We sell therapy equipment to rehabilitation clinics and hospital departments from a catalogue.
They want a powered robotic glove that takes a weak or stiff left hand through repeated exercises after a stroke.

1. It fits adult left hands with knuckles 21 to 26 mm apart, first finger bones 40 to 52 mm from joint to joint, fingers 15 to 25 mm across, and joint axes 7 to 10 mm under the skin of the back.
2. The wearer can handle real objects: nothing hard, and nothing over 5 mm thick, lies in the palm or on the gripping side of the digits.
3. It trains a fist, a ball grasp, a hook grasp and a thumb-to-index pinch. Knuckles and thumb bend at least 60 degrees; the middle joints it drives bend at least 70.
4. A full stroke takes 3 s at most, against 0.3 N m at knuckles and thumb and 0.18 N m at middle joints.
5. The hand can hold a full 750 ml bottle, 0.15 kg for each of five digits.
6. No drive pushes a digit with more than 40 N, whatever the software does. The therapist can set a lower limit.
7. A stop control works without software, and letting it go starts nothing. With power lost in a closed grip, a helper can free the hand without tools.
8. It weighs under 500 g, with no lead to a bench unit. Exercises come by radio from our tablet.
9. It runs at 7.4 V nominal, the voltage of the packs we stock, lasts a 30-minute session, and charges from a 5 V USB Micro-B lead.
10. It is used indoors, with sweat on the skin side.
11. We need 1,000 a year.

We assemble and test in house and have a small machine shop. Outside suppliers offer casting, printing, sheet metal, plastics and rubber moulding, machining, textiles, springs, plating and circuit boards.

---

**What the exercises ask of the joints**

A hook grasp bends the middle joints with the knuckles straight. A pinch moves thumb and index alone. So the thumb and four knuckles each need a drive, and the three long fingers need a second one at the middle joint: eight axes. The little finger's middle joint stays undriven, which saves a ninth drive and leaves that finger less of the hook.

I set the strokes at 70 degrees for knuckles and thumb and 80 for middle joints. The hard load case is a digit that resists while a drive runs at its current limit.

**Turning about a joint inside the finger**

Hinges beside the knuckles are the obvious answer. But 20 mm fingers at 21 mm spacing leave 1 mm between them for two hinge plates. Cords along the back can open the hand but not close it, and a second set would run through the palm.

So each digit hangs on a curved rack that slides out of a pod above it. The arc's centre lies on the joint's axis: 8.5 mm under the cradle's pad at the knuckles, 7 mm at the middle joints. Centred at the skin instead, a knuckle's cradle would creep 8.5 × sin 70° = 8 mm along the finger.

The middle joint's drive could sit on the hand and push a rod past the knuckle. A rod 15 mm above the knuckle's axis shifts 15 × 1.22 = 18 mm when the knuckle bends 70 degrees, so hook and pinch would be tied together. I put the outer pod on the first cradle instead. The finger carries its weight, but the joints stay independent.

**A drive narrower than a finger**

A small gearmotor across the digit takes 24 mm of body and 9 mm of shaft, against 21 mm of spacing. It has to lie lengthwise, so a worm turns the corner. The pod's barrel is 53 mm long, 20 mm high and 16.8 mm wide; the spare width matters because the fingers' lines close up toward the wrist.

The worm is single start, module 1, 10 mm in pitch diameter. It meshes with sectors of 56-tooth wheels at knuckles and thumb, and 52-tooth wheels at middle joints. Its lead angle is atan(3.14 / 31.4) = 5.7 degrees, so it locks at a friction of 0.12. In fresh grease at 0.06 the hold also relies on thrust washer and gearbox friction, which needs a test.

**Torque, speed and the 40 N ceiling**

The 6 V motor with a 100:1 gearbox runs free at 310 rpm and stalls at 0.167 N m. Its bridge limits current in hardware: to 0.36 A at knuckles and thumb, trimmed within 2% by a resistor picked at the board's test, and to 0.30 A within 5% at middle joints. I estimate that worm, washers and guide pass on 19% at worst and 49% at best.

- Least torque at knuckles and thumb: 0.0281 × 56 × 0.198 = 0.31 N m. At middle joints: 0.0207 × 52 × 0.192 = 0.21 N m.
- Most torque at knuckles and thumb: 0.0297 × 56 × 0.49 = 0.815 N m. At the strap, 27.6 mm from the axis, that is 30 N. An outer strap sees 22 N. A limit of 0.40 A within 5% would let through 0.0357 × 56 × 0.49 = 0.98 N m, or 47 N on a digit that bears on the middle of its pad, 20.8 mm from the axis.
- Speed at the least torque: 28 and 31 deg/s, or 2.6 s a stroke.

A 150:1 gearbox would run free at about 207 rpm. That gives 6 × 207 / 56 = 22 deg/s, so 70 degrees takes 3.2 s even unloaded.

**Racks, liners and cradles**

The worst moment on a knuckle rack comes from the outer drive on a straight, long finger at full knuckle bend. At the outer strap it is 22 N × 87 mm = 1.9 N m. The rack's guide band is 8.6 mm wide and 5 mm deep, so its nominal stress is 1,900 / (8.6 × 5² / 6) = 53 MPa. With its curve and bevels I estimate 94 MPa locally. On the middle of the outer pad it is 27 N × 82 mm = 2.2 N m, or about 109 MPa. Glass-filled nylon carries 110 to 180 MPa, depending on moisture, and less under repeated load. So a moist rack isn't shown to last, and the band must be made deeper. Finger racks have a band 3.3 mm deep.

The band runs in acetal liners, one in each pod half, so wear falls on a piece that can be changed. Each liner is symmetric and fits both halves.

The middle cradle holds the outer pod between two rails. Its screw locks in one of four countersinks, for 46, 48, 50 or 52 mm between the axes. A shorter setting would bring the outer rack's tail and pod into the knuckle pod and its strap.

**A shell that carries the pry of eight drives**

The base lies on the back of the hand and hangs on a palm strap and a wrist strap. Its floor is 2.6 mm thick ahead of the circuit board and thins to 1.6 mm under it. Ribs run back from the finger seats. The thumb's pod stands on a wing, rolled 76 degrees outward. The fingers' knuckle pods slide 3 mm in their seats for a longer hand.

Two covers close the shell. The rear one has a hump over the 40 × 30 × 10 mm battery.

**Processes at 1,000 gloves a year**

The pod halves alone come to 16,000 pieces, so housings, racks, liners and cradles are injection moulded. Housings are PC-ABS, except the base, which is in the racks' glass-filled nylon. Moulding asks for draft of 0.6 to 1 degree on most walls and 3 degrees where the mould shuts off in openings. The thumb's seat does not face the mould's draw, so its screw holes are drilled; a slide forms the thumb's window in the rear cover.

Worms are turned from free-cutting steel and nickel plated against rust and glass fibres. Nut and clamp plates are laser-cut stainless. Pads and straps are die-cut. Motors, bushes, washers, magnets, connectors, switches, battery and screws are bought; screws near the skin are stainless.

**Cables, stop and release**

Each pod has a six-core flat cable. An outer pod's cable loops to the knuckle pod and crosses its worm on a thin roof. The worm's thread is cut to a stub, 5.6 mm in tip radius, which leaves that roof about 0.8 mm thick. The free loop is about 84 mm long. Pod jaws grip each cable at one end, and a cover tongue over a base rib grips it at the other.

The stop key clears a flip-flop that cuts motor power. Only a separate, nearly flush release key sets it again. Each bridge reports its winding's current, from which the radio controller keeps to the patient's force limit. Digit straps end on the digit's side, where a helper can peel them in a closed grip.

**Assembly and service**

Outer pods are built first, because their cables pass through the knuckle pods. The board goes into the open base, the cables are laid and plugged, and the knuckle cover comes down over them. The fingers are then screwed on from below. The battery is plugged in with the rear cover standing open; that cover, the thumb, the hand pad and the straps follow. Once a pod is off its seat, three screws open it to change its liners. The battery is reached by taking off the thumb and the rear cover's six screws.

**Check against the brief**

1. Fit: met for 46 to 52 mm bones and for finger widths: a strap's slots lie 14 mm apart, and it still laps 21 mm round a 25 mm finger. The pods stand about 26, 24 and 21 mm apart from index to little finger and do not adjust sideways, so other knuckle spacings are to be tested. At 21 mm throughout, a hand is 8 mm narrower than the row of pods; if its fingers can't splay that far, the seats need sideways slots. Missed for 40 to 45 mm, and for deep axes at the middle joints. At 40 mm each centre lies 3 mm off its axis, and the outer cradle drifts 2 × 3 × sin 40° = 3.9 mm. An axis 10 mm deep at a middle joint causes the same drift. Short bones need a second size, with new moulds, whose outer pod has a shorter foot and a 70-degree rack and so can stand closer. Every outer rack must turn about a point 8.5 mm deep, as at the knuckles, which leaves deep joints a drift of 2 × 1.5 × sin 40° = 1.9 mm. The room beside the knuckle pod and its strap has to be worked out for both.
2. Clear palm: met; only fabric lies there, and the palm strap is 3.5 mm thick where it laps, finger straps 2 mm.
3. Exercises and bend: the bend is met, 70 and 80 degrees. Fist, ball grasp and hook are met on the three long fingers; the little finger bends only at its knuckle. The buyer has yet to say whether that will do or a ninth drive is needed. Whether thumb and index pads meet in the pinch is to be tested. In a full fist the controller stops the thumb at 35 degrees, short of the index tip.
4. Stroke and torque: met by calculation for the stroke, 2.6 s, and for middle joints, 0.21 N m. Knuckles and thumb give 0.31 N m at least, which is too close on an estimated efficiency and is to be tested with worn grease.
5. Bottle: the weight takes 1.5 N × 79.5 mm = 0.12 N m at a long finger's knuckle, within 0.31. Grip on a smooth bottle is to be tested.
6. Force ceiling: met at the straps, 30 N by calculation. If a digit bears on the middle of its pad, 20.8 mm from the axis, it sees 0.815 / 0.0208 = 39 N. This and the 0.31 N m of point 4 pass by less than motors and efficiency may vary, so force and torque have to be measured at the current limit, and force also in a sudden stop from full speed, where the rotor's momentum adds to it. Nearer than 20.4 mm a digit sees over 40 N, and the pad reaches to 9.3 mm, so the cradle's bearing face must start farther out. The patient's limit is to be tested.
7. Stop and release: the stop is met by the circuit; peeling the straps off a closed hand is to be tested.
8. Mass, no lead, radio: met, about 400 g estimated.
9. Supply: 7.4 V is met by the two-cell pack. The USB socket has its tab and window, but isn't in the model yet. The session is to be tested: 600 mAh over half an hour allows 1.2 A, while all eight drives at rated torque take about 2.1 A, so they may work about half the time.
10. Environment: to be tested. The screws near the skin are stainless, but exposed racks have no seals and need wiping.
11. Volume: met for the moulded pieces. The hours to build and test 8,000 pods a year in house have to be worked out.

One weak place is the base at the palm strap's slots. With all digits at peak I estimate up to 52 MPa there, and PC-ABS yields at 55. So the base is moulded in the racks' glass-filled nylon, which carries at least 110 MPa, twice that stress, but only about half as much where two flows meet in the mould. The model doesn't place the base's gates yet; they must keep those seams off the slots' corners. The force limit must still keep daily use well below that peak, and a healthy hand's clench could overload the glove. Whether the base stands a clench, and whether it stays true enough for its covers, has to be tested. A hand strapped hard against the shell can also sit 4 mm low, which moves a knuckle cradle 4 × sin 70° = 3.8 mm. The hand pad is only 2 mm thick, so thinning it isn't enough: the seats must be lowered too, and room found for their clamp plates.

The model that follows still has outer racks centred 7 mm deep, and comes in one size. Please don't release it for patients until those centres, the knuckle racks' bands, the seats' height and the cradles' bearing faces are changed, and they, the current limits and the base are tested. The second size holds up only the short-boned hands it is for.

design.py (build123d, millimetres) builds the pieces and their assembly, and ends with product, the parts list, where each made piece names the folder of its shop programs. Its other words: bodies: what moves as one, the first standing still; joins: how the copies of a body hold; joints: a tree, each at 0 in the pose drawn; lifted: off the floor for this move; couples: gears, screws, belts and cables; cables: drawn only; order: each copy with the way it comes from, and how far; show: about six seconds of the product at work; stands: false if it is held, hung or bolted down; mounted: what a wall, door or bench holds; in_place: wound, tied or threaded where it sits; yearly: how many are made in a year; spec: the ratings, loads, sizes and flows of such a product; drives: what moves each axis; tools: tool points with their payload; unit: two parts of one bought reducer or screw. Part 1 of 3:

FILE: design.py
"""Wireless hand rehabilitation glove, left hand: eight worm-driven arc racks on a shell that is strapped to the back of the hand."""

import functools
import math
from collections import namedtuple

from build123d import *


# The hand: x runs to the wrist, y to the thumb, z out of the back of the hand.
WORN_AT = 59  # height of the hand's back over the table
DRAFT = 1
SLIGHT = 0.6  # draft of ribs, seats and bores
SHUT_OFF = 3  # where the mould's halves meet in an opening

# Digits: a point under the knuckle pod's arch (x, y, z), then fan, pitch and roll.
# In a digit's own frame x runs to the wrist, y out of the digit's back, z along the joint's axis.
# Neighbouring fingers are rolled nearly alike, so that their cradles stay apart in a full fist.
DIGITS = {
    "thumb": (16.5, 61, -34, 38, 23, 76),
    "index": (-25.5, 34.5, -3.6, 7, 0, -0.5),
    "middle": (-30, 8.5, 0.3, 1.5, 0, -3),
    "ring": (-24.5, -15.5, -1, -6, 0, -4),
    "little": (-14.5, -36.2, -5.2, -15, 0, -5.5),
}
LONG_FINGERS = ("index", "middle", "ring")
FINGERS = (*LONG_FINGERS, "little")
PHALANX = 46  # from a long finger's knuckle axis to its middle joint's, as set
SETTINGS = range(46, 53, 2)  # each finger is set by itself, to the length of its first phalanx

# Pods. teeth: of the whole wheel that the rack is a sector of. axis, mouth, lip, foot, heel, eye, nut, screws, key, strap, dowel: in the digit's frame.
# Each rack turns about its joint's axis, in the bone, so that the cradle keeps its place on the digit. axis: x of that centre. depth: how far it lies under the cradle's pad
# spare: rack left behind the worm at full stroke. arch, shoulder: radii of the leg's opening and of its back at the heel.
# plate: length, width and thickness of the nut plate in the foot. key: x and size of the cradle's screw, and half the length of the land round it.
# band: depth of the rack's back under its pitch circle. bevel: of the band's inner edges.
Pod = namedtuple("Pod", "teeth axis depth lean stroke spare mouth lip foot heel arch shoulder eye nut screws plate key strap band bevel dowel through")
KNUCKLE = Pod(teeth=56, axis=2.2, depth=8.5, lean=31, stroke=70, spare=3.8, mouth=9, lip=-23.7, foot=5.5, heel=24.9, arch=12.5, shoulder=8, eye=(-5.2, 10.6), nut=18, screws=(15, 21), plate=(11, 8, 2),
              key=(-16.6, 2.5, 2.9), strap=-25.4, through=True, dowel=(10, 10.9), bevel=0.9,
              band=6.7)  # 1.7 deeper than on the outer racks, so that it bears the outer drive's peak
FINGER = Pod(teeth=52, axis=3.7, depth=7, lean=35, stroke=80, spare=3, mouth=6, lip=-20.8, foot=3.7, heel=23.8, arch=8.5, shoulder=5, eye=(-3.5, 8.4), nut=13.6, screws=(13.6,), plate=(5, 9, 1.5),
             key=(-14.1, 2, 1.8), strap=-23.8, through=False, dowel=(3.6, 9.7), bevel=0.3, band=5)
TAIL_SILL = 9.9  # a knuckle rack's way ends at this level, over the nut plate
OVERHANG = [(17.9, FINGER.foot), (17.9, 5.4), (21.3, 5.4), (24.4, 9)]  # a finger pod's foot ends short of the strap behind it, and its leg reaches on over that strap to guide the rack's tail
LEG_CORE = (8.3, 8.5, 4)  # x, y and size of the hole that evens that leg's wall
ROOF_END = 51  # degrees; from here on that leg is open between its cheeks, so that it clears the knuckle pod's nose
OVERRUN = 1.2  # degrees from each end of the controller's range to the hard stop

# A pod's barrel, from the middle of the worm: x along the motor, y up.
NOSE, TAIL, BARREL_Y, BARREL_R = -2, 31, -1, 10  # centres of the round ends, and their radius
SKIN = [(0, 0, 0), (3, 0.45, 0), (5.5, 1.5, 0), (7.4, 3, 1.5), (8.4, 4.2, 4.5)]  # z, inset, and further inset at the screw's end
HOLLOW = [(-1, 1.25, 0), (3, 1.7, 0), (5.2, 2.75, 0.2), (6.9, 4.3, 2.5)]
LEG_HALF, LEG_OUT = 6.5, 2.7  # half width; outside the pitch circle
LEG_EDGE = [(0, 0), (4.4, 0.1), (LEG_HALF, 1.7)]  # z and inset
POD_SEAM, POD_SEAM_DEPTH = 0.3, 0.3  # the shadow line between the halves
NOSE_SCREW, TAIL_SCREW = (-9.3, -2.7), (38, 1)
POD_SCREW, POD_SCREW_LENGTH, POD_SEAT, POD_BOSS = 1.7, 8, 3.5, 1.9
POD_PILOT, POD_CLEAR, POD_SINK = 1.35, 1.9, 3.5
DOWEL, DOWEL_AT = 1.6, (28, -8.6)
FOOT_PLAY, FOOT_RAILS = 0.1, -29.5  # a finger pod's foot is keyed between its cradle's rails, which start here with the thicker floor
RAIL_HALF, RAIL_DEPTH, RAIL_SLOPE, RAIL_PLAY = 5.3, 1.3, 9, 0.05  # a knuckle pod's foot slides in a channel of its seat
SEAT_SCREW, SEAT_PITCH, SEAT_CLEAR, SEAT_SINK = 2.5, 0.45, 2.7, 5.6  # ISO 10642
NUT_FLOOR, NUT_HOLE, PLATE_R = 1.5, {KNUCKLE: 4.5, FINGER: 3.7}, 1  # the floor under the nut plate; depth of a screw's hole
CLAMP_PLATE = (12.6, 8, 2)  # under a finger's seat
CORE_D, CORE_PITCH, CORES = 0.8, 1, 6  # high-flex flat cable for JST SH contacts: 30 AWG cores of 40 x 0.04 copper-tin alloy strands in TPE
CABLE_HALF = CORES * CORE_PITCH / 2 + 0.2
CABLE_GRIP, CABLE_WAY, CABLE_BEND = 0.7, 0.85, 2.5  # a slit squeezes a cable, a channel guides it
CABLE_OUT = {KNUCKLE: (35.8, 7.6, 42, (-0.85, 0.85)), FINGER: (36.4, 7.2, 45, (0,))}  # the mouth: x, y, angle, and where each slit lies in it
CABLE_IN, CABLE_Y, CABLE_OVER = (-4.9, 8.4, 110, (0,)), 7, 7.15  # an outer pod's cable: in at the knuckle pod's nose, over the worm's roof, over the encoder board
NOSE_GRIP = (0, 4)  # it is squeezed over the roof, where it doesn't flex

# Worm drive
MODULE, PRESSURE = 1, 20
WORM_R, WORM_LENGTH, WORM_PLAY = 5, 9, 0.22  # pitch radius
WORM_LEAD, WORM_ROOT, WORM_TIP = math.pi * MODULE, WORM_R - 1.25 * MODULE, WORM_R + 0.6 * MODULE  # a stub thread leaves room for a roof
RACK_HALF, BAND_HALF, BAND_OUT, GUIDE_PLAY = 2.5, 4.3, 1.7, 0.12  # the band lies inside the pitch circle
RACK_PLAY, MESH_AHEAD = 0.1, 1  # thinning of a tooth; the pitch point lies ahead of the worm's middle, so that the teeth pass under the gearbox
LINER_T, LEDGE_T, LEDGE_Z, BACKING_Z, LINER_FIT = 0.8, 1.2, 2.7, 3.3, 0.03  # the band runs in a liner in each half; where its outer ledge and the pod's wall behind that start
LINER_KEY, LINER_END = (0.9, 2.4, 3.5), 0.1  # depth, width and height of the key on its back; it ends just inside the mouth
LUG_IN, LUG_W, LUG_LENGTH, LUG_H = 1.9, 1.6, 2.5, 0.75  # a lug on each side of the band runs in a window of the liner, whose ends are the stops
WASHER_T, THRUST = 0.5, 5.15  # ISO 7089 M3; half the room between the thrust ribs
BUSH_D, BUSH_LENGTH, BUSH_BORE = 5, 2, 3
JOURNAL_D, JOURNAL_LENGTH = BUSH_BORE - 0.05, 3  # turned on the worm's nose
WORM_MOUTH, WORM_SOCKET, WORM_PILOT = 2.5, 6.4, 7.4  # how deep its bore is round, broached to a D, and drilled
MOTOR_AT, MOTOR_W, MOTOR_H, GEARBOX, MOTOR_LENGTH, MOTOR_PLAY = 7.5, 12, 10, 9, 24, 0.1  # N20 gearmotor
SHAFT_D, SHAFT_FLAT, SHAFT_PLAY, SHAFT_LENGTH, MOTOR_PILOT, TAG_AT = 3, 2.5, 0.04, 9, 4, 4.1
ENCODER_AT, ENCODER_T, ENCODER_HALF, ENCODER_TOP, ENCODER_LOW, ENCODER_PADS = MOTOR_AT + MOTOR_LENGTH + 0.1, 0.8, 5.5, 6.6, -7.4, 5.7  # the cable's solder joints stand clear above the motor's can
ENCODER_BORE, TAG_HOLE, WIRE_HOLE = 3.8, 1, 0.5
MAGNET_AT, MAGNET_D, MAGNET_T, MAGNET_HUB, ROTOR_D = ENCODER_AT + 2.3, 8, 1, (3, 1.4), 1
JAW_AT, JAW_LOW = ENCODER_AT + 1.7, MAGNET_D / 2 + 0.4  # the jaws that grip a pod's own cable start behind its solder joints, over the magnet

# Cradles: x as in the digit's frame, z = 0 at the pod's mouth. Corners are (x, y, radius), one side from the tail to the tip.
RIM_TOP, RIM_WALL, CRADLE_FLOOR, SADDLE, SADDLE_R = -0.5, 2, -3.1, -5.3, 36
TONGUE_TOP, TONGUE_LOW, TONGUE_HALF, TONGUE_AHEAD, KEY_TOP, KEY_HEEL = -2, -4.1, 4.4, 3.7, -3.3, -9.4  # the tongue ends ahead of the strap's middle
INSERT_D, INSERT_LENGTH, KEY_THREAD = 3.5, 4, 4.8  # a knuckle rack's brass insert; how deep a finger rack is tapped
FINGER_STRAP_W, FINGER_STRAP_T, SLOT_Y, SLOT_W = 8, 1, 7.1, 1.8
SLOT_ENDS = {KNUCKLE: (-30.3, -19.3), FINGER: (-29, -18)}
ROUND_CRADLE = [(-7, 6.5, 4), (-16, 10.5, 4), (-29.5, 10.5, 3), (-32, 8.8, 2.5), (-38.5, 7.5, 7)]
POINTED_CRADLE = [(-7, 6.5, 4), (-15, 10, 4), (-29.5, 10, 3), (-32.5, 7, 5), (-35, 2.5, 3)]
MIDDLE_CRADLE = [(-7, 6.5, 4), (-16, 10, 4), (-30, 10, 3), (-34, 9.3, 3), (-44.8, 9.2, 2)]
LAND_END, LAND_HALF, LAND_TOP, DOT_AT, DOT_D = -35.2, 3.9, -2.5, -32, 1  # a round cradle's floor carries the tongue on to its tip
RACK_GATE = -22  # under the tongue
CRADLE_PAD, PAD_AT = (23, 11, 1), -18.6  # length, width, thickness; it covers the tail's edge and the screw's head
FINGER_LOOP, THUMB_LOOP = (8.3, 19.5), (10.5, 22.5)  # half width and depth of a strap's loop as it hangs

# Shell. Its underside is an arch that falls away into a wing on the thumb's side.
WALL, SEAM = 1.6, 0.2
FLOOR, FLOOR_END, FLOOR_TAPER = 2.6, 42, 16  # the base's floor carries seats and wing to the palm strap; it thins to a wall under the board
SWELL, SWELL_HALF, SWELL_IN, SWELL_TAPER = 1.6, 19, 15, 10  # the underside is deeper round each slot of the palm strap: by how much, how far along and inward
CROWN_Y, CROWN_Z, ARCH_R, WRIST_CURL = 2, 1.5, 95, 3.5
WING_SLOPE, WING_SOLE, WING_FADE, WING_DEPTH = 70, 1.5, 46.5, 7.5
FRONT_DEPTH, FULL_DEPTH = 4, 11.3
KEEL = [(-21, -22, 0), (-14, -43, 10), (17, -41, 14), (30, -22, 0)]  # the wing's lower edge: along the wing from the thumb's seat, z, radius
EDGE = [(-28, 13, 60), (-23.5, -10, 50), (-14.5, -27, 30), (-7, -40.5, 5), (4.3, -46.4, 2), (29, -40.1, 30), (52, -35.2, 40), (86.3, -37.3, 3), (82.6, 2, 130),
        (88.3, 40.8, 3), (59, 43.2, 1.5), (46.5, 72, 6), (24, 82, 3), (15.5, 63, 3), (5, 57.5, 15), (-20.5, 52, 4), (-26, 32, 30)]
SEAM_LINE = [(30.8, -6, 90), (22.5, 30, 80)]  # where the two covers meet
LITTLE_SIDE, THUMB_SIDE = [(25.3, -36.3, 4), (30.6, -35.3, 1.5)], [(9.6, 54.6, 1.5), (1.5, 52.6, 4)]
LITTLE_REAR = [(54, -30.5, 40), (83, -32, 2), (82.2, -24, 1.5)]
THUMB_REAR = [(83.4, 27, 1.5), (84.5, 34.5, 3), (58.6, 36.8, 4), (45.2, 69, 4), (27, 79, 2), (18.3, 61.3, 3)]
KNUCKLE_LID = [(-28.3, 13, 60), (-23.8, -10.1, 50), (-14.8, -27.2, 30), (-7.2, -40.8, 4), (-1.5, -43.7, 1.5), *LITTLE_SIDE, *SEAM_LINE, *THUMB_SIDE, (-23.3, 46.3, 1.5), (-26.3, 32.1, 30)]
REAR_LID = [LITTLE_SIDE[1], *LITTLE_REAR, (85.2, -22.4, 1.5), (83.4, 2, 100), (86.4, 25.4, 1.5), *THUMB_REAR, THUMB_SIDE[0], *SEAM_LINE[::-1]]
LEDGE = [(-35, -53, 0), *LITTLE_SIDE, *LITTLE_REAR, (91, -19.3, 0), (91, 23, 0), *THUMB_REAR, *THUMB_SIDE, (-35, 43.3, 0)]  # the base's rim is sunk inside it
POCKET = [(-26, 13, 60), (-21.6, -9.4, 50), (-12.8, -26, 30), (-5.5, -38.5, 4), (1.5, -40.8, 2), (30, -33.6, 20), (54, -29.1, 40), (81, -30, 2), (81.8, -20, 10), (81.6, 2, 60),
          (82.2, 24, 10), (82.8, 33.2, 2), (57.6, 35.5, 5.5), (43.9, 68.2, 4), (27.8, 77, 2), (19.5, 60.4, 3), (8.5, 52, 10), (-20.8, 44.6, 2), (-24, 32, 30)]
HUMP_Y, HUMP_TOP, HUMP_BACK, HUMP_SAG, HUMP_EDGE = 1.5, 21.5, 84.4, 1.2, 1.4
HUMP = [(2, 30.7, 30, 9), (6, 31.1, 25.3, 7), (10, 31.7, 22.4, 5.5), (15, 32.7, 20.4, 4.5), (20, 33.9, 19.1, 4), (HUMP_TOP, 35.3, 17.7, 3)]  # z, front, half width, corner
NOTCH_HALF, NOTCH_END, NOTCH_LEVEL = 7.1, 28.5, 8
TENDON_R, TENDON_FLANK = 3, 4  # the ridge behind a notch: its edges' blend, and the spread of its flanks
SEAT_FRONT, SEAT_REAR, SEAT_HALF, SEAT_T = 7.2, 25.8, 6.9, 2
SEAT_TRAVEL = 3  # a finger's pod slides forward by this much for a longer hand
LID_SCREWS = [(18, 32), (14, 17), (14, -0.5), (17.5, -17.5)]  # one on each side of a long finger's cables
RIB_T, RIB_AT, RIB_FORK, RIB_KNEE, RIB_END, LID_CUP = 2, 7.8, 1.9, 26.5, 31.4, 7.6  # ribs run from the seats' sides through a cup at each screw to the board
WING_SCREWS = [(29, 31), (47, 30.5)]  # the second beside the thumb's cable
GRIPS = dict(zip(DIGITS, [(WING_SCREWS[1], (58.5, 40.5)), *zip(LID_SCREWS, [*LID_SCREWS[1:], (RIB_END - 2, -29.8)])]))  # a low rib runs from a screw across each digit's cables
GRIP_LEVEL, GRIP_SQUEEZE, GRIP_T = 4.5, 0.25, 1  # its top over the sole; how far the cover's tongue is drawn into the cables on it, and that tongue's thickness
LID_SCREW, LID_PILOT, LID_CLEAR, LID_SINK, LID_BOSS = 2, 1.6, 2.3, 4.2, 4.4
COVER_SCREW, BOARD_SCREW, LID_SEAT, LID_SPARE = 6, 8, 1.5, 0.3  # lengths; the base under a head; a pilot hole beyond the tip

# Hand straps: centre, skew, half span of the slots, width, and the lowest point of the loop
Strap = namedtuple("Strap", "x y skew span width low")
PALM, WRIST = Strap(3.3, 5.7, 14.3, 46.9, 17, -32.5), Strap(70.5, 3, -4, 35.3, 23, -WORN_AT)
STRAP_T, STRAP_PILE, STRAP_SLOT, STRAP_BEND, BAR_W, BAR_H = 1.5, 0.5, 2.6, 1.55, 2.6, 3.7
SLOT_ROOT = 1.6  # the inner corners of the palm strap's slots, where the bars' load enters the floor
HEM, THREAD_D, TACK_D = 3, 0.4, 0.7  # a line of stitches runs so far from each edge, and a bar tack from each end
HAND_PAD, HAND_PAD_T = [(-14, -23.5, 5), (30, -26, 40), (72, -23.5, 5), (72, 26.5, 5), (28, 26.5, 40), (-23, 22, 6), (-24, -2, 30)], 2
PAD_HOLE, PAD_SLOT = 5.5, 4  # a driver reaches the screws through these

# Electrics
BOARD_X0, BOARD_X1, BOARD_HALF, BOARD_Z, BOARD_T = 32.3, 81.2, 21.5, 4.2, 1
BOARD_HOLES = [(x, HUMP_Y + side * 18.4) for x in (45, 77) for side in (-1, 1)]
SOCKETS = {"index": (33, 16.8), "middle": (33, 6.6), "ring": (33, -3.6), "little": (33, -13.8),
           "index tip": (47, 11.7), "middle tip": (47, 1.5), "ring tip": (47, -8.7), "thumb": (58, 19.5)}  # mouths
CHANNELS = {"thumb": (52, 33, -50), "index": (16, 23.7, -36), "middle": (14.5, 8.2, -3), "ring": (16, -9.5, 36), "little": (23.1, -21.3, 60)}  # a cable's place and heading in its grip
SOCKET_Z = BOARD_Z + BOARD_T + 1.5
BATTERY, BATTERY_X, TAPE_T = (40, 30, 10), 56.4, 0.5
SH6, PICO4, PLUG_OUT = (4, 4.25, 2.9), (4.85, 6, 2), 2  # JST SH and Molex Pico-Lock sockets: half width, depth, height; a plug stands out
BATTERY_SOCKET_AT = (69.2, 15)
BUTTON_W, BUTTON_H, BUTTON_FACE, BUTTON_PLAY = 12, 10, 85.4, 0.2  # the stop key stands 2 out of the hump's rear wall
BUTTON_BACK, BUTTON_EAR, BUTTON_FLANGE, BUTTON_GRIP = 79.8, 1.2, 1, 0.1
SWITCH_X, SWITCH_HALF, SWITCH_HIGH, SWITCH_DEEP = 80.3, 3.75, 7.1, 3.45  # the face of a 6 x 6 right-angle tact switch for surface mounting
SWITCH_LEGS, SWITCH_TABS, SWITCH_PEGS = (-4.7, 2.25), (-1.7, 4.2), (-1.7, 2)  # from its face and its middle
PEG_D, PEG_LENGTH, PEG_HOLE = 0.7, 0.6, 0.9  # the switches' pegs end inside the board
PLUNGER_D, PLUNGER_OUT, PLUNGER_Z, BUTTON_TRAVEL = 3.5, 1.25, 4, 0.25
RELEASE_W, RELEASE_H, RELEASE_BACK, RELEASE_FACE = 5, 3.4, 80.3, 84.4  # the release key is small and nearly flush, so that nothing presses it by chance
SMALL_X, SMALL_HALF, SMALL_HIGH, SMALL_DEEP, SMALL_PEGS = 80, 2.25, 3.3, 2.55, (-1.21, 2.125)  # its Alps SKRT switch
STEM_HALF, STEM_H, STEM_OUT, STEM_Z, STEM_TRAVEL = 1, 1.2, 0.85, 1.7, 0.2
LIGHT_X, PLUG_GRIP = 80.4, 0.02
USB_TAB, USB_TAB_HALF = 0.8, 4.7  # a tab of the board brings the socket within a plug's reach
SILL, USB_SILL = 0.1, 0.5  # the rear windows' sills under the board's top; the flange of the USB Micro-B socket, Molex 47346-0001
USB_Y, BUTTON_Y, RELEASE_Y, LIGHT_Y = 4, -8.5, 12.2, 17.2


def digit(name):
    x, y, z, fan, pitch, roll = DIGITS[name]
    return Pos(x, y, z) * Rot(0, 0, -fan) * Rot(0, -pitch, 0) * Rot(90 - roll, 0, 0)


def point(frame, x=0, y=0, z=0):
    return (frame * Pos(x, y, z)).position


def way(frame, x, y, z):
    return (point(frame, x, y, z) - frame.position).normalized()


def polar(r, angle):
    return r * math.cos(math.radians(angle)), r * math.sin(math.radians(angle))


def lean(height, angle=SLIGHT):
    return height * math.tan(math.radians(angle))


def turns(corners, closed=True):
    """For each corner (x, y, radius): its place, the ways in and out, the angle turned to the left, and its radius."""
    spots, out = [Vector(c[0], c[1]) for c in corners], []
    for k, spot in enumerate(spots):
        come, go = (spot - spots[k - 1]).normalized(), (spots[(k + 1) % len(spots)] - spot).normalized()
        come, go = (go if k == 0 and not closed else come), (come if k == len(spots) - 1 and not closed else go)
        out.append((spot, come, go, math.atan2(come.cross(go).Z, come.dot(go)), corners[k][2] if len(corners[k]) > 2 else 0))
    return out


def grown(corners, by, closed=True):
    """The same corners, moved to the right of their way: outward, if they run anticlockwise."""
    out = []
    for spot, come, go, angle, r in turns(corners, closed):
        spot += (come + go).normalized().cross(Vector(0, 0, 1)) * (by / math.cos(angle / 2))
        out.append((spot.X, spot.Y, r and max(r + math.copysign(1, angle) * by, 0.2)))
    return out


def edges_of(corners, closed=True):
    """Lines and tangent arcs through the corners."""
    arcs = [(spot - come * (t := r * math.tan(abs(angle) / 2)), come, spot + go * t) for spot, come, go, angle, r in turns(corners, closed)]
    out = []
    for k, (start, come, end) in enumerate(arcs):
        if (end - start).length > 1e-6:
            out.append(Edge.make_tangent_arc(start, come, end))
        following = arcs[(k + 1) % len(arcs)][0]
        if (closed or k < len(arcs) - 1) and (following - end).length > 1e-6:
            out.append(Edge.make_line(end, following))
    return out


def outline(corners, by=0):
    return Face(Wire(edges_of(grown(corners, by))))


def tower(corners, z0, z1, draft=DRAFT, true_at=0, by=0):
    """An upright prism that narrows upward by the draft, and has the corners' size at the height true_at."""
    return Solid.make_loft([Pos(0, 0, z) * outline(corners, by - lean(z - true_at, draft)).outer_wire() for z in (z0, z1)], ruled=True)


def oblong(x0, x1, y0, y1, r=0):
    return [(x0, y0, r), (x1, y0, r), (x1, y1, r), (x0, y1, r)]


def strip(path, width):
    """The corners of a strip along its middle line."""
    return grown(path, width / 2, False) + grown(path, -width / 2, False)[::-1]


def both_sides(half):
    return [*half, *[(x, -y, r) for x, y, r in reversed(half)]]


def post(x, y, d, z0, z1, draft=SLIGHT):
    """A round boss or pin, d across at z0, that narrows toward z1."""
    plane = Plane((x, y, z0), z_dir=(0, 0, z1 - z0))
    return Solid.make_cone(d / 2, d / 2 - lean(abs(z1 - z0), draft), abs(z1 - z0), plane) if draft else Solid.make_cylinder(d / 2, abs(z1 - z0), plane)


def rod(d, x0, x1):
    return Solid.make_cylinder(d / 2, x1 - x0, Plane((x0, 0, 0), z_dir=(1, 0, 0)))


def sector(section, start, end):
    """A section of (radius, z) swept about z from one angle to another."""
    return Rot(0, 0, start) * Solid.revolve(Face(Wire.make_polygon([(r, 0, z) for r, z in section])), end - start, Axis.Z)


# ---------------------------------------------------------------- pods

def pitch_r(pod):
    return pod.teeth * MODULE / 2


def mouth_rise(pod):
    """From the joint's axis up to the pod's mouth: bone and skin, pad, cradle."""
    return pod.depth + CRADLE_PAD[2] - SADDLE


def arc(pod):
    """The centre of the rack's arc in the digit's frame."""
    return Pos(pod.axis, pod.mouth - mouth_rise(pod))


def barrel(pod):
    """The worm's middle in the digit's frame."""
    return arc(pod) * Rot(0, 0, pod.lean) * Pos(MESH_AHEAD, pitch_r(pod) + WORM_R)


def tail_angle(pod):
    return 90 + pod.lean - pod.stroke - math.degrees(pod.spare / pitch_r(pod))


def tooth_angles(pod):
    """From the tooth that is in mesh at full stroke to the last one inside the mouth; one of them lies under the worm's middle."""
    r, step = pitch_r(pod), 360 / pod.teeth
    angles = [90 + pod.lean - math.degrees(MESH_AHEAD / r) + k * step for k in range(-pod.teeth, pod.teeth)]
    return [angle for angle in angles if 90 + pod.lean - pod.stroke - step / 2 < angle < 180 - math.degrees(math.asin((mouth_rise(pod) + 0.4) / r))]


def liner_walls(pod):
    """A liner's inner and outer radius."""
    return pitch_r(pod) - pod.band - GUIDE_PLAY - LINER_T, pitch_r(pod) - BAND_OUT + GUIDE_PLAY + LEDGE_T


def liner_angle(pod):
    """A liner's middle, half way from the rack's tail to the mouth. It is symmetric about that, so one piece fits both halves."""
    return (tail_angle(pod) + 180 - math.degrees(math.asin((mouth_rise(pod) + LINER_END) / liner_walls(pod)[1]))) / 2


def liner_back(pod, by=0):
    """The section of a liner's back, from the inner wall's edge to the outer ledge's."""
    (inner, outer), top, bevel = liner_walls(pod), BAND_HALF + GUIDE_PLAY + LINER_T + by, pod.bevel + 0.6 * (LINER_T + GUIDE_PLAY)
    return [(inner - by + lean(top - bevel), top - bevel), (inner - by + bevel, top), (outer + by - lean(top), top)]


def liner_key(pod, middle, low, by=0):
    (deep, wide, high), inner = LINER_KEY, liner_walls(pod)[0]
    half = math.degrees((wide / 2 + by) / inner)
    return sector([(inner - deep - by + lean(low), low), (inner + 0.3, low), (inner + 0.3, high + by), (inner - deep - by + lean(high), high + by)], middle - half, middle + half)


def lug(pod, middle, swing=0, by=0):
    """The rack's stop lug, or the window in which it swings so far to each side."""
    r = pitch_r(pod) - BAND_OUT - LUG_IN
    half, wide, top = swing + math.degrees(LUG_LENGTH / 2 / r), LUG_W / 2 + by, BAND_HALF + LUG_H + 5 * by
    return sector([(r - wide, BAND_HALF - 0.1), (r + wide, BAND_HALF - 0.1), (r + wide, top), (r - wide, top)], middle - half, middle + half)


def pod_screws(pod):
    """Each screw's place, and the half that its head is in: 1 toward the little finger, -1 toward the thumb."""
    return [(point(barrel(pod), *TAIL_SCREW), 1), (point(barrel(pod), *NOSE_SCREW), -1), (Vector(*pod.eye), -1)]


def pod_dowels(pod):
    return [point(barrel(pod), *DOWEL_AT), Vector(*pod.dowel)]


def slit(mouth, k=None):
    """A cable's mouth in the barrel, or one of the slits in it; x runs outward along the cable."""
    x, y, angle, offsets = mouth
    return Pos(x, y) * Rot(0, 0, angle) * Pos(0, 0 if k is None else offsets[k])


def gripped(path):
    """A slit along a cable's way that squeezes it, with a lead-in at the seam."""
    return [tower(strip(path, CABLE_GRIP), -1, CABLE_HALF, SLIGHT, true_at=CABLE_HALF / 2), tower(strip(path, CABLE_GRIP), -0.4, 0.9, 14, true_at=0.7)]


def flare(mouth):
    """The mouth round a barrel's slits; it eases the cables' bending."""
    half = max(mouth[3]) + CABLE_GRIP / 2 + 0.05
    return slit(mouth) * tower(both_sides([(-0.45, -half, 0), (0.1, -half - 0.1, 1.2), (1.6, -half - 1.3, 0), (4, -half - 1.3, 0)]), -1.1, CABLE_HALF + 0.1, SHUT_OFF, true_at=CABLE_HALF)


def slit_corner(mouth, k, level):
    """Where a slit's line meets a level in the barrel."""
    at, ahead = slit(mouth, k).position, way(slit(mouth, k), 1, 0, 0)
    return at.X - (at.Y - level) * ahead.X / ahead.Y, level, CABLE_BEND


def past(mouth, k, reach, radius):
    """A corner outside, straight on from a slit."""
    return (*tuple(point(slit(mouth, k), reach))[:2], radius)


def own_cable(pod, reach, radius=0):
    """A pod's own cable in its barrel: level from the encoder board, then up through its slit and so far past it."""
    return [(ENCODER_AT + ENCODER_T, ENCODER_PADS, 0), slit_corner(CABLE_OUT[pod], 0, ENCODER_PADS), past(CABLE_OUT[pod], 0, reach, radius)]


def through_barrel(reach):
    """The outer pod's cable between its two slits in a knuckle pod, and so far past the bend into each."""
    ends = [(slit_corner(mouth, k, level), way(slit(mouth), 1, 0, 0)) for mouth, k, level in ((CABLE_IN, 0, CABLE_Y), (CABLE_OUT[KNUCKLE], 1, CABLE_OVER))]
    first, last = [(*tuple(Vector(x, y) + ahead * (reach + more))[:2], 0) for ((x, y, _), ahead), more in zip(ends, (2, 1.2))]
    return [first, ends[0][0], (27.5, CABLE_Y, 16), (30.5, CABLE_OVER, 16), ends[1][0], last]


def capsule(levels, side):
    """The barrel's half through its levels; the flat panel stops short of the screw."""
    with BuildPart() as body:
        for z, inset, short in levels:
            x0, x1 = NOSE + short * (side < 0), TAIL - short * (side > 0)
            with BuildSketch(Plane.XY.offset(z)):
                with Locations(((x0 + x1) / 2, BARREL_Y)):
                    SlotCenterToCenter(x1 - x0, 2 * (BARREL_R - inset))
        loft()
    return body.part


def groove(r0, r1, depth, start, end):
    return sector([(r0, -1), (r1, -1), (r1 - lean(depth + 1), depth), (r0 + lean(depth + 1), depth)], start, end)


def leg_back(pod):
    """The corners of the leg's outline: up the heel, round the shoulder, and along the arc to the front."""
    outer, (x, y, _) = pitch_r(pod) + LEG_OUT, arc(pod).position
    start = math.degrees(math.acos((pod.heel - x - pod.shoulder) / (outer - pod.shoulder)))
    knee, turn = polar(outer - pod.shoulder, start)[1] + lean(pod.shoulder, start / 2), (170 - start) / 2
    corners = [(pod.heel - x, 0, 0), (pod.heel - x, knee, pod.shoulder), (*polar(outer / math.cos(math.radians(turn)), start + turn), outer), (-outer / math.cos(math.radians(10)), 0, 0)]
    return [(x + u, y + v, r) for u, v, r in corners]


def leg_under(pod):
    """The corners that bound the leg from below: lip, mouth, foot and heel."""
    heel = OVERHANG if pod is FINGER else [(pod.heel + 1, pod.foot)]
    return [(pod.lip, pod.mouth), (0, pod.mouth), (0, pod.foot), *heel, (heel[-1][0], 40), (pod.lip, 40)]


@functools.cache
def pod_outside(pod, side):
    """Barrel, arched leg, mouth, screw eye and foot, with the sinks for the screws' heads."""
    r = pitch_r(pod)
    with BuildPart() as body:
        add(Solid.make_loft([Pos(0, 0, z) * outline(leg_back(pod), -inset).outer_wire() for z, inset in LEG_EDGE], ruled=True))
        add(sector([(0, -1), (pod.arch, -1), (pod.arch + 0.1, LEG_HALF - 0.7), (pod.arch + 1.4, LEG_HALF + 0.8), (0, LEG_HALF + 0.8)], 0, 180), mode=Mode.SUBTRACT)
        add(tower(leg_under(pod), -1, 10, SLIGHT), mode=Mode.INTERSECT)
        add(post(*pod.eye, 2 * POD_BOSS + 1.4, 0, LEG_HALF - 1.6))
        add(barrel(pod) * capsule(SKIN, side))
        if pod is KNUCKLE:
            # The foot's side is rebated to run in its seat's channel
            low, high = pod.foot - 1, pod.foot + RAIL_DEPTH + 0.1
            rebate = [(low, RAIL_HALF - lean(1, RAIL_SLOPE)), (high, RAIL_HALF + lean(high - pod.foot, RAIL_SLOPE)), (high + 0.2, 8), (low, 8)]
            add(Solid.extrude(Face(Wire.make_polygon([(5, y, z) for y, z in rebate])), (25, 0, 0)), mode=Mode.SUBTRACT)
        add(post(*pod.eye, 2 * POD_BOSS + 1.6, LEG_HALF - 1.6, 10, -20) & arc(pod) * post(0, 0, 2 * (r - pod.band - 1.8), LEG_HALF - 2, 11, -20), mode=Mode.SUBTRACT)
        for at, head in pod_screws(pod):
            if head == side:
                add(post(at.X, at.Y, POD_SINK - 0.1, POD_SEAT, 10, -SLIGHT), mode=Mode.SUBTRACT)
    return body.part


@functools.cache
def pod_hollow(pod, side):
    """The barrel's room between its ribs, with the seats of the drive and the cable's way."""
    rear, tip = MOTOR_AT + GEARBOX + MOTOR_PLAY, -WORM_LENGTH / 2 - JOURNAL_LENGTH - 0.4
    with BuildPart() as room:
        add(capsule(HOLLOW, side))
        for x0, x1 in ((tip - 1, -THRUST), (THRUST, MOTOR_AT - MOTOR_PLAY), (rear, rear + 1.2), (26, 27.2)):
            add(tower(oblong(x0, x1, -15, 15), -2, 9, -SLIGHT, true_at=3), mode=Mode.SUBTRACT)
        add(tower(oblong(-15, -THRUST - 1, -15, 0), -2, 9, -SLIGHT), mode=Mode.SUBTRACT)
        for at in (TAIL_SCREW, DOWEL_AT):
            add(post(*at, 2 * POD_BOSS, -2, 9, -SLIGHT), mode=Mode.SUBTRACT)
        if side > 0:
            add(post(*TAIL_SCREW, POD_SINK + 1.9, POD_SEAT - 1, 9, -SLIGHT), mode=Mode.SUBTRACT)
        add(tower(oblong(TAIL_SCREW[0], 45, TAIL_SCREW[1] - 1.2, TAIL_SCREW[1] + 1.2), -2, 9, -SLIGHT), mode=Mode.SUBTRACT)
        add(post(-MESH_AHEAD, -pitch_r(pod) - WORM_R, 2 * pitch_r(pod) + 1.3, -2, 9, -SLIGHT), mode=Mode.SUBTRACT)
        # The block that the cable's slit divides into jaws
        add(tower(oblong(JAW_AT, 45, JAW_LOW, 15), -2, 9, -SLIGHT), mode=Mode.SUBTRACT)
        if pod.through:
            # A roof over the worm
            add(tower(oblong(-THRUST - 0.5, THRUST + 0.5, 4.3, 15), -2, 9, -SLIGHT), mode=Mode.SUBTRACT)
        # Seats: worm, bush, shaft, the gearbox's pilot, the motor's can
        add(rod(2 * WORM_TIP + 0.4, 0.1 - THRUST, THRUST - 0.1))
        add(rod(BUSH_D, -THRUST - BUSH_LENGTH - 0.1, 0))
        add(rod(SHAFT_D + 0.4, tip, MOTOR_AT))
        add(rod(MOTOR_PILOT + MOTOR_PLAY, MOTOR_AT - 0.9, MOTOR_AT + 1))
        add(rod(MOTOR_W + 2 * MOTOR_PLAY, rear - 1, 28) & tower(oblong(0, 40, -MOTOR_H / 2 - MOTOR_PLAY, MOTOR_H / 2 + MOTOR_PLAY), -8, 8, SLIGHT, true_at=3.3))
        add([flare(CABLE_OUT[pod]), *gripped(own_cable(pod, 3))])
        if pod.through:
            # The outer pod's cable turns down through the nose, is gripped over the roof, and runs in a channel through the ribs
            path, (front, rear) = through_barrel(0.4), NOSE_GRIP
            add([flare(CABLE_IN), *gripped([(front - 0.2, CABLE_Y), (rear + 0.2, CABLE_Y)])])
            add([tower(strip(run, CABLE_WAY), -1.05, CABLE_HALF + 0.05, SLIGHT, true_at=CABLE_HALF) for run in ([*path[:2], (front, CABLE_Y)], [(rear, CABLE_Y), *path[2:]])])
    return room.part


def pod_seam(pod):
    """A half's share of the shadow line, round the barrel and along the back of the leg."""
    with BuildPart() as line:
        for inset, start, mode in ((-0.5, 40, Mode.ADD), (POD_SEAM_DEPTH, 0, Mode.SUBTRACT)):
            r, slope = pitch_r(pod) + LEG_OUT - inset, lean(0.5 + POD_SEAM / 2, 5)
            add(arc(pod) * sector([(1, -0.5), (r - slope, -0.5), (r, POD_SEAM / 2), (1, POD_SEAM / 2)], start, 180), mode=mode)
            add(barrel(pod) * capsule([(-0.5, inset + slope, 0), (POD_SEAM / 2, inset, 0)], 0), mode=mode)
    return line.part


def rack_way(pod):
    """The way of the teeth, and the liner's pocket. They run out at the mouth, and a finger pod's at the heel too; there the mould shuts off just outside the leg."""
    r, (inner, outer), centre = pitch_r(pod), liner_walls(pod), arc(pod)
    tail, teeth = (tail_angle(pod) - OVERRUN - 0.4, tooth_angles(pod)[0] - OVERRUN - 1.3) if pod is KNUCKLE else (20, 20)
    with BuildPart() as room:
        add(centre * groove(r - 1, r + MODULE, BACKING_Z, teeth, 170))
        add(centre * groove(r + 0.45, r + MODULE + 0.3, 4.2, teeth - 0.15, 170))
        add(centre * sector([(inner - LINER_FIT - lean(1), -1), *liner_back(pod, LINER_FIT), (outer + LINER_FIT + lean(1), -1)], tail, 170))
        add(centre * liner_key(pod, liner_angle(pod), -0.9, LINER_FIT))
        if pod is FINGER:
            add(centre * tower([polar(r + out, angle) for out, angle in ((MODULE, 30), (5, 30), (5, ROOF_END), (MODULE, ROOF_END))], -1, 4.2))
            add(tower(leg_back(pod), -2, 7, SHUT_OFF, true_at=BAND_HALF, by=0.05), mode=Mode.INTERSECT)
        else:
            add(tower(oblong(10, 30, 0, TAIL_SILL), -2, 7, -SLIGHT), mode=Mode.SUBTRACT)
        add(tower(leg_under(pod), -2, 7, SHUT_OFF, true_at=LEG_HALF, by=0.05), mode=Mode.INTERSECT)
    return room.part


@functools.cache
def pod_inside(pod, side):
    """All that is hollow in a half: the barrel's room, the seam's line, the rack's way, the leg's core, the nut plate's slot and the screws' holes."""
    with BuildPart() as room:
        add([barrel(pod) * pod_hollow(pod, side), pod_seam(pod)])
        add(rack_way(pod))
        if pod is FINGER:
            add(post(*LEG_CORE, -1, LEG_HALF - WALL))
        (length, width, thick), floor = pod.plate, pod.foot + NUT_FLOOR
        add(tower(oblong(pod.nut - length / 2 - 0.1, pod.nut + length / 2 + 0.1, floor, floor + thick + 0.1), -1, width / 2 + 0.1, SLIGHT, true_at=width / 2))
        add([Solid.make_cylinder(SEAT_CLEAR / 2, NUT_HOLE[pod] + 1, Plane((x, pod.foot - 1, 0), z_dir=(0, 1, 0))) for x in pod.screws])
        for at, head in pod_screws(pod):
            add(post(at.X, at.Y, POD_CLEAR + 0.1, -1, POD_SEAT) if head == side else post(at.X, at.Y, POD_PILOT, -1, POD_SCREW_LENGTH - POD_SEAT + 0.5, 0))
        if side < 0:
            for at in pod_dowels(pod):
                add(post(at.X, at.Y, DOWEL + 0.1, -1, 2))
    return room.part


def pod_pins(pod):
    return [post(at.X, at.Y, DOWEL, 0, -1.5, 4) for at in pod_dowels(pod)]


def pod_half(pod, side):
    with BuildPart() as half:
        add(pod_outside(pod, side))
        add(pod_inside(pod, side), mode=Mode.SUBTRACT)
        if side > 0:
            add(pod_pins(pod))
        else:
            mirror(about=Plane.XY, mode=Mode.REPLACE)
    return half.part


def make_knuckle_pod_case():
    return pod_half(KNUCKLE, 1)


def make_knuckle_pod_lid():
    return pod_half(KNUCKLE, -1)


def make_finger_pod_case():
    return pod_half(FINGER, 1)


def make_finger_pod_lid():
    return pod_half(FINGER, -1)


def band_section(pod, by=0):
    """Half of the rack's band, from the middle plane round to its shoulder."""
    inner, outer, top = pitch_r(pod) - pod.band - by, pitch_r(pod) - BAND_OUT + by, BAND_HALF + by
    bevel = pod.bevel + 0.6 * by
    return [(inner, 0), (inner + lean(top - bevel), top - bevel), (inner + bevel, top), (outer - lean(top - RACK_HALF), top), (outer, RACK_HALF)]


def liner_face(pod):
    """The section of what the band runs on."""
    (inner, _), *between, (outer, _) = band_section(pod, GUIDE_PLAY)
    return [(inner, LINER_FIT), *between, (outer, LEDGE_Z)]

def liner_ends(pod):
    """The corners of the wedge that a liner ends on."""
    turn = math.radians(liner_angle(pod) - 90)
    low = (mouth_rise(pod) + LINER_END) / math.cos(turn)
    return [(0, low), (50, low + 50 * math.tan(turn)), (50, 50), (-50, 50), (-50, low + 50 * math.tan(turn))]


@functools.cache
def liner(pod):
    """A curved channel about z with its middle on y: inner track, floor and outer ledge."""
    inner, outer = liner_walls(pod)
    with BuildPart() as piece:
        add(sector([(inner, LINER_FIT), *liner_back(pod), (outer - lean(LEDGE_Z), LEDGE_Z), *liner_face(pod)[::-1]], 0, 180))
        add(tower(liner_ends(pod), -1, 7, SLIGHT), mode=Mode.INTERSECT)
        add(liner_key(pod, 90, LINER_FIT))
        add(lug(pod, 90, pod.stroke / 2 + OVERRUN, 0.2), mode=Mode.SUBTRACT)
    return piece.part


def make_knuckle_liner():
    return liner(KNUCKLE)


def make_finger_liner():
    return liner(FINGER)


# ---------------------------------------------------------------- racks and their drive

def tooth(pod):
    """One involute tooth on the x axis, filleted at its root."""
    r, base = pitch_r(pod), pitch_r(pod) * math.cos(math.radians(PRESSURE))
    involute = lambda radius: math.tan(a := math.acos(min(base / radius, 1))) - a
    half = lambda radius: math.degrees((math.pi * MODULE / 2 - RACK_PLAY) / (2 * r) + involute(r) - involute(radius))
    radii = (r - 0.9 * MODULE, r, r + MODULE)
    with BuildSketch() as sketch:
        with BuildLine():
            flanks = [ThreePointArc(*[polar(radius, side * half(radius)) for radius in radii]) for side in (-1, 1)]
            roots = [TangentArc(flank @ 0, polar(r - 1.3 * MODULE, side * (half(radii[0]) + math.degrees(0.3 * MODULE / r))), tangent=-(flank % 0)) for flank, side in zip(flanks, (-1, 1))]
            Line(flanks[0] @ 1, flanks[1] @ 1)
            Line(roots[0] @ 1, roots[1] @ 1)
        make_face()
    return sketch.sketch


@functools.cache
def rack_blank(pod):
    r, m, rise = pitch_r(pod), pod.mouth, mouth_rise(pod)
    inner, section = r - pod.band, [*band_section(pod), (r - 1.25 * MODULE, RACK_HALF)]
    with BuildPart() as rack:
        add(arc(pod) * sector(section + [(radius, -z) for radius, z in section[:0:-1]], tail_angle(pod), 175))
        split(bisect_by=Plane((0, m + KEY_TOP + 0.2, 0), z_dir=(0, 1, 0)))
        if pod is KNUCKLE:
            # The tail's corner clears the seat's screw
            corner = tower(oblong(10, 30, 0, TAIL_SILL + 0.45), 0, 5, -SLIGHT)
            add([corner, corner.mirror(Plane.XY)], mode=Mode.SUBTRACT)
        with BuildSketch(arc(pod)):
            for angle in tooth_angles(pod):
                add(tooth(pod), rotation=angle)
        extrude(amount=RACK_HALF, both=True)
        # The foot: a tongue under the strap, and a block that is keyed to the cradle and stops against the mouth
        key, neck, stop = pod.key[0] - pod.key[2] - 0.1, pod.axis - math.sqrt((r - 2) ** 2 - rise ** 2), -lean(math.sqrt(inner ** 2 - rise ** 2), OVERRUN)
        tip, root = pod.strap - TONGUE_AHEAD, pod.axis - math.sqrt((r - 1.25 * MODULE) ** 2 - (rise + TONGUE_TOP) ** 2)
        corners = [(tip, TONGUE_LOW, 0), (key, TONGUE_LOW, 0), (key, KEY_TOP, 0), (KEY_HEEL, KEY_TOP, 0), (KEY_HEEL, stop, 0), (neck, stop, 0), (root, TONGUE_TOP, 1.2), (tip, TONGUE_TOP, 0)]
        foot = tower([(x, m + y, radius) for x, y, radius in corners], 0, TONGUE_HALF, SLIGHT)
        add([foot, foot.mirror(Plane.XY)])
        stop_lug = arc(pod) * lug(pod, liner_angle(pod) - pod.stroke / 2)
        add([stop_lug, stop_lug.mirror(Plane.XY)])
    return rack.part


def rack_hole(pod):
    """For the cradle's screw: a knuckle rack's hole is cored for a heat-set insert, a finger rack's is drilled and tapped."""
    x, d, _ = pod.key
    if pod is KNUCKLE:
        wall = [(INSERT_D / 2, -0.5), (INSERT_D / 2, INSERT_LENGTH + 0.1), (d / 2 + 0.1, INSERT_LENGTH + 0.6), (0, INSERT_LENGTH + 0.6)]
    else:
        wall = [(d / 2, -0.5), (d / 2, KEY_THREAD), (0.4 * d, KEY_THREAD), (0.4 * d, KEY_THREAD + 0.6), (0, KEY_THREAD + 0.6 + lean(0.4 * d, 31))]
    return Pos(x, pod.mouth + KEY_TOP) * Solid.revolve(Face(Wire.make_polygon([(0, -0.5), *wall])), 360, Axis.Y)


def rack(pod):
    with BuildPart() as piece:
        add(rack_blank(pod))
        add(rack_hole(pod), mode=Mode.SUBTRACT)
    return piece.part


def make_knuckle_rack():
    return rack(KNUCKLE)


def make_finger_rack():
    return rack(FINGER)


def d_section(play=0):
    """The N20 gearmotor's shaft: 3 across, 2.5 over the flat."""
    with BuildSketch() as sketch:
        Circle(SHAFT_D / 2 + play)
        with Locations((SHAFT_FLAT - SHAFT_D / 2 + play, 0)):
            Rectangle(SHAFT_D, 2 * SHAFT_D, align=(Align.MIN, Align.CENTER), mode=Mode.SUBTRACT)
    return sketch.sketch


def worm_gap(radius):
    return WORM_LEAD / 2 + WORM_PLAY + 2 * (radius - WORM_R) * math.tan(math.radians(PRESSURE))


def make_worm():
    """Single start, right hand, along z; the gap's middle lies on +x at z = 0. Its journal stands on top, and the motor's shaft enters from below."""
    with BuildPart() as turn:
        with BuildLine() as path:
            Helix(WORM_LEAD, WORM_LEAD, WORM_R)
        with BuildSketch(Plane.XZ):
            Polygon(*[(radius, side * worm_gap(radius) / 2) for radius, side in ((WORM_ROOT, -1), (WORM_TIP + 0.2, -1), (WORM_TIP + 0.2, 1), (WORM_ROOT, 1))], align=None)
        sweep(path=path.line, is_frenet=True)
    with BuildPart() as worm:
        Cylinder(WORM_TIP, WORM_LENGTH, rotation=(0, 0, 45))
        chamfer(worm.edges().filter_by(GeomType.CIRCLE), 0.5)
        for k in range(-2, 2):
            add(Pos(0, 0, k * WORM_LEAD) * turn.part, mode=Mode.SUBTRACT)
        add(post(0, 0, JOURNAL_D, WORM_LENGTH / 2, WORM_LENGTH / 2 + JOURNAL_LENGTH, 0))
        chamfer(worm.edges().sort_by(Axis.Z)[-1], 0.3)
        # The D bore behind its round mouth, and the room for the broach's chips that the drill leaves beyond it
        extrude(Pos(0, 0, -WORM_LENGTH / 2) * d_section(), amount=WORM_SOCKET, mode=Mode.SUBTRACT)
        mouth = WORM_MOUTH - WORM_LENGTH / 2
        add([post(0, 0, SHAFT_D, -WORM_LENGTH / 2, mouth, 0), post(0, 0, SHAFT_D, mouth, mouth + 0.6, 59)], mode=Mode.SUBTRACT)
        x, deep = (SHAFT_FLAT - SHAFT_D) / 2, WORM_PILOT - WORM_LENGTH / 2
        add([post(x, 0, SHAFT_FLAT - 0.02, 0, deep, 0), post(x, 0, SHAFT_FLAT - 0.02, deep, deep + 0.7, 59)], mode=Mode.SUBTRACT)
    return worm.part


def make_nose_bush():
    with BuildPart() as bush:
        Cylinder(BUSH_D / 2, BUSH_LENGTH, align=(Align.CENTER, Align.CENTER, Align.MIN))
        chamfer(bush.edges().filter_by(GeomType.CIRCLE), 0.15)
        Hole(BUSH_BORE / 2)
    return bush.part


def ring(bore, d, height):
    with BuildPart() as piece:
        Cylinder(d / 2, height, align=(Align.CENTER, Align.CENTER, Align.MIN))
        Hole(bore / 2)
    return piece.part


def make_thrust_washer():
    return ring(3.2, 7, WASHER_T)


def make_rack_insert():
    with BuildPart() as insert:
        Cylinder(INSERT_D / 2, INSERT_LENGTH, align=(Align.CENTER, Align.CENTER, Align.MAX))
        Hole(KNUCKLE.key[1] / 2)
    return insert.part


def plate_holes(pod):
    return [(x - pod.nut, 0) for x in pod.screws]


def plate(size, holes, d, sink=0):
    """A small steel plate on z = 0, tapped, or countersunk from above."""
    with BuildPart() as piece:
        with BuildSketch():
            RectangleRounded(*size[:2], PLATE_R)
        extrude(amount=size[2])
        with Locations(*[(x, y, size[2]) for x, y in holes]):
            CounterSinkHole(d / 2, sink / 2, counter_sink_angle=90) if sink else Hole(d / 2)
    return piece.part


def make_seat_nut():
    return plate(KNUCKLE.plate, plate_holes(KNUCKLE), SEAT_SCREW)


def make_foot_nut():
    return plate(FINGER.plate, plate_holes(FINGER), SEAT_SCREW)


def make_seat_washer():
    return plate(CLAMP_PLATE, plate_holes(KNUCKLE), SEAT_CLEAR, SEAT_SINK)


def make_encoder_magnet():
    with BuildPart() as magnet:
        add([post(0, 0, MAGNET_D, 0, MAGNET_T, 0), post(0, 0, MAGNET_HUB[0], 0, -MAGNET_HUB[1], 0)])
        Hole(ROTOR_D / 2 + 0.02)
    return magnet.part


def make_gearmotor():
    """The front face lies at z = 0, the motor behind it along +z."""
    with BuildPart() as motor:
        with BuildSketch():
            Rectangle(MOTOR_H, MOTOR_W)
        extrude(amount=GEARBOX)
        with BuildSketch(Plane.XY.offset(GEARBOX)):
            Circle(MOTOR_W / 2)
            Rectangle(MOTOR_H, MOTOR_W + 1, mode=Mode.INTERSECT)
        extrude(amount=MOTOR_LENGTH - GEARBOX)
        add([post(0, 0, MOTOR_PILOT, 0, -0.7, 0), post(0, 0, 3.6, MOTOR_LENGTH, MOTOR_LENGTH + 0.7, 0)])
        with BuildSketch(Plane.XY.offset(MOTOR_LENGTH)):
            with Locations((0, TAG_AT), (0, -TAG_AT)):
                Rectangle(0.9, 0.3)
        extrude(amount=1.5)
        add([post(0, side * 4.5, 1.6, -1, 0.8, 0) for side in (-1, 1)], mode=Mode.SUBTRACT)  # its two M1.6 holes stay free: the pod's ribs hold it
        for d, z0, z1 in ((SHAFT_D, -1, 6), (8.2, 1, 6.5), (ROTOR_D + 0.06, 6, 30), (8, 11, 22)):
            add(post(0, 0, d, z0, z1, 0), mode=Mode.SUBTRACT)
    return motor.part


def make_motor_shaft():
    with BuildPart() as shaft:
        extrude(d_section(-SHAFT_PLAY / 2), amount=-SHAFT_LENGTH)
        add([post(0, 0, SHAFT_D - SHAFT_PLAY, -1.9, 6.2, 0), post(0, 0, 7.6, 1.05, 2, 0), post(0, 0, 4, 5.5, 6.45, 0)])
    return shaft.part


def make_motor_rotor():
    with BuildPart() as rotor:
        add([post(0, 0, ROTOR_D, 6.6, MAGNET_AT + MAGNET_T - MOTOR_AT, 0), post(0, 0, 7.4, 11.05, 21.95, 0)])
    return rotor.part


ENCODER_EDGE = both_sides([(-ENCODER_LOW, ENCODER_HALF - 0.5, 1), (0, ENCODER_HALF, 0), (-ENCODER_TOP, ENCODER_HALF - 1, 2)])
CORE_ROWS = [(k - (CORES - 1) / 2) * CORE_PITCH for k in range(CORES)]


def make_encoder_board():
    with BuildPart() as board:
        extrude(outline(ENCODER_EDGE), amount=ENCODER_T, dir=(0, 0, 1))
        Hole(ENCODER_BORE / 2)
        with Locations((0, TAG_AT), (0, -TAG_AT)):
            Hole(TAG_HOLE / 2)
        with Locations(*[(-ENCODER_PADS, y) for y in CORE_ROWS]):
            Hole(WIRE_HOLE / 2)
    return board.part


# ---------------------------------------------------------------- cradles and straps

def outer_frame(setting):
    """A finger pod in its knuckle pod's frame, with the two axes so far apart."""
    return Pos(KNUCKLE.axis - setting - FINGER.axis, KNUCKLE.mouth - FINGER.mouth)


def foot_seats():
    """A finger pod's screw at each of its settings on the middle cradle."""
    return [point(outer_frame(setting), FINGER.nut).X for setting in SETTINGS]


def cradle_screws(half, pod):
    return [pod.key[:2]] + [(x, SEAT_SCREW) for x in foot_seats() if half is MIDDLE_CRADLE]


def cradle_top(half, pod):
    """Rim, floor, the groove and key for the rack's foot, and the strap's slots; it runs on below the saddle."""
    corners = both_sides(half)
    with BuildPart() as body:
        add(tower(corners, -10, RIM_TOP, 2, true_at=-7))
        fillet(body.edges().group_by(Axis.Z)[-1], 0.7)
        well = tower(corners, CRADLE_FLOOR, 0, -2, true_at=CRADLE_FLOOR, by=-RIM_WALL - 0.2)
        if half is MIDDLE_CRADLE:
            # The finger pod's foot slides between two rails, and its screw along a slot; the floor there is thicker, against the wedge of the screw's head
            floor = FINGER.foot - FINGER.mouth
            well &= tower(oblong(FOOT_RAILS, 0, -15, 15), -5, 1, -2, true_at=CRADLE_FLOOR)
            add(tower(oblong(-50, FOOT_RAILS + 1, -LEG_HALF - FOOT_PLAY, LEG_HALF + FOOT_PLAY), floor, 0.5, -DRAFT, true_at=floor), mode=Mode.SUBTRACT)
            with BuildSketch(Plane.XY.offset(-11)):
                SlotCenterPoint((sum(foot_seats()) / len(SETTINGS), 0), (foot_seats()[0], 0), SEAT_CLEAR)
            extrude(amount=11, mode=Mode.SUBTRACT)
            add(tower(oblong(foot_seats()[0], FOOT_RAILS + 1, -1.2, 1.2), floor - 0.5, floor + 0.1, -10, true_at=floor), mode=Mode.SUBTRACT)  # relief for the scar of that pod's gate
        add(well, mode=Mode.SUBTRACT)
        key, tip = pod.key[0] - pod.key[2], pod.strap - TONGUE_AHEAD
        add(tower(oblong(tip - 0.2, key, -TONGUE_HALF - 0.1, TONGUE_HALF + 0.1), TONGUE_LOW, CRADLE_FLOOR + 0.1, -2, true_at=TONGUE_LOW), mode=Mode.SUBTRACT)
        add(tower(oblong(key - 1, KEY_HEEL + 0.1, -TONGUE_HALF - 0.15, TONGUE_HALF + 0.15), KEY_TOP, 0, -2, true_at=KEY_TOP), mode=Mode.SUBTRACT)
        add(post(RACK_GATE, 0.5, 3.4, TONGUE_LOW - 0.2, TONGUE_LOW + 0.1, -10), mode=Mode.SUBTRACT)  # relief for the gate's scar
        if half is ROUND_CRADLE:
            add(tower(oblong(LAND_END, tip - 0.4, -LAND_HALF, LAND_HALF, 0.8), CRADLE_FLOOR - 0.1, LAND_TOP, 5, true_at=CRADLE_FLOOR))
            add(post(DOT_AT, 0, DOT_D, LAND_TOP - 1, 0, -2), mode=Mode.SUBTRACT)
        for side in (-1, 1):
            add(tower(oblong(*SLOT_ENDS[pod], side * SLOT_Y - SLOT_W / 2, side * SLOT_Y + SLOT_W / 2, 0.6), -11, 0, -DRAFT, true_at=-6), mode=Mode.SUBTRACT)
        add(post(pod.key[0], 0, pod.key[1] + 0.2, -11, 0, 0), mode=Mode.SUBTRACT)
    return body.part


def cradle_under(half, pod):
    """The saddle, the reliefs under the side bars, and the countersinks; a row of them along the middle cradle's slot locks each setting."""
    with BuildPart() as body:
        add(Pos(0, 0, SADDLE - SADDLE_R) * Rot(180, 0, 0) * Solid.make_cylinder(SADDLE_R, 90, Plane((-70, 0, 0), x_dir=(0, 0, 1), z_dir=(1, 0, 0))))
        for y0, y1 in ((SLOT_Y, 16), (-16, -SLOT_Y)):
            add(tower(oblong(SLOT_ENDS[pod][0] - 0.2, SLOT_ENDS[pod][1] + 0.2, y0, y1), -11, SADDLE + 0.3, 3, true_at=SADDLE))
        for x, d in cradle_screws(half, pod):
            sink = 2.24 * d + 0.12  # ISO 10642
            add([post(x, 0, sink, SADDLE - 1, SADDLE, 0), post(x, 0, sink, SADDLE, SADDLE + (sink - d) / 2, 45)])
    return body.part


def cradle(half, pod):
    with BuildPart() as piece:
        add(cradle_top(half, pod))
        add(cradle_under(half, pod), mode=Mode.SUBTRACT)
    return piece.part


def make_round_cradle():
    return cradle(ROUND_CRADLE, KNUCKLE)


def make_pointed_cradle():
    return cradle(POINTED_CRADLE, FINGER)


def make_middle_cradle():
    return cradle(MIDDLE_CRADLE, KNUCKLE)


def band(path, thickness, width):
    """A strap along its middle line, centred on z = 0."""
    sides = [edges_of(grown(path, side * thickness / 2, False), False) for side in (1, -1)]
    ends = [Edge.make_line(sides[0][k] @ t, sides[1][k] @ t) for k, t in ((0, 0), (-1, 1))]
    with BuildPart() as strap:
        extrude(Face(Wire([*sides[0], *sides[1], *ends])), amount=width / 2, both=True)
    return strap.part


def finger_strap_path(r, deep):
    """Over the rack's tongue, down through both slots, and lapped round the digit; y = 0 at the pod's mouth.
    The outer end comes up the digit's side to the cradle, where it can be peeled in a closed grip. On a digit 25 across, a finger strap still laps 21 and the thumb's 32."""
    top, lap = TONGUE_TOP + FINGER_STRAP_T / 2, FINGER_STRAP_T + 0.02
    low, shoulder = SADDLE - CRADLE_PAD[2] - deep, -7.5 - 1.6 * (r - SLOT_Y)
    return [(-r, shoulder - 3, 0), (-r, low, r - lap), (r, low, r - 1.5), (r, shoulder - 0.5, 3), (SLOT_Y, -7.5, 3), (SLOT_Y, top, 2.5), (-SLOT_Y, top, 2.5), (-SLOT_Y, -7, 3), (-r - lap, shoulder - 1, 3),
            (-r - lap, low - lap, r), (r + lap, low - lap, r - 1.5 + lap), (r + lap, shoulder + 1, 0)]


def make_finger_strap():
    return band(finger_strap_path(*FINGER_LOOP), FINGER_STRAP_T, FINGER_STRAP_W)


def make_thumb_strap():
    return band(finger_strap_path(*THUMB_LOOP), FINGER_STRAP_T, FINGER_STRAP_W)
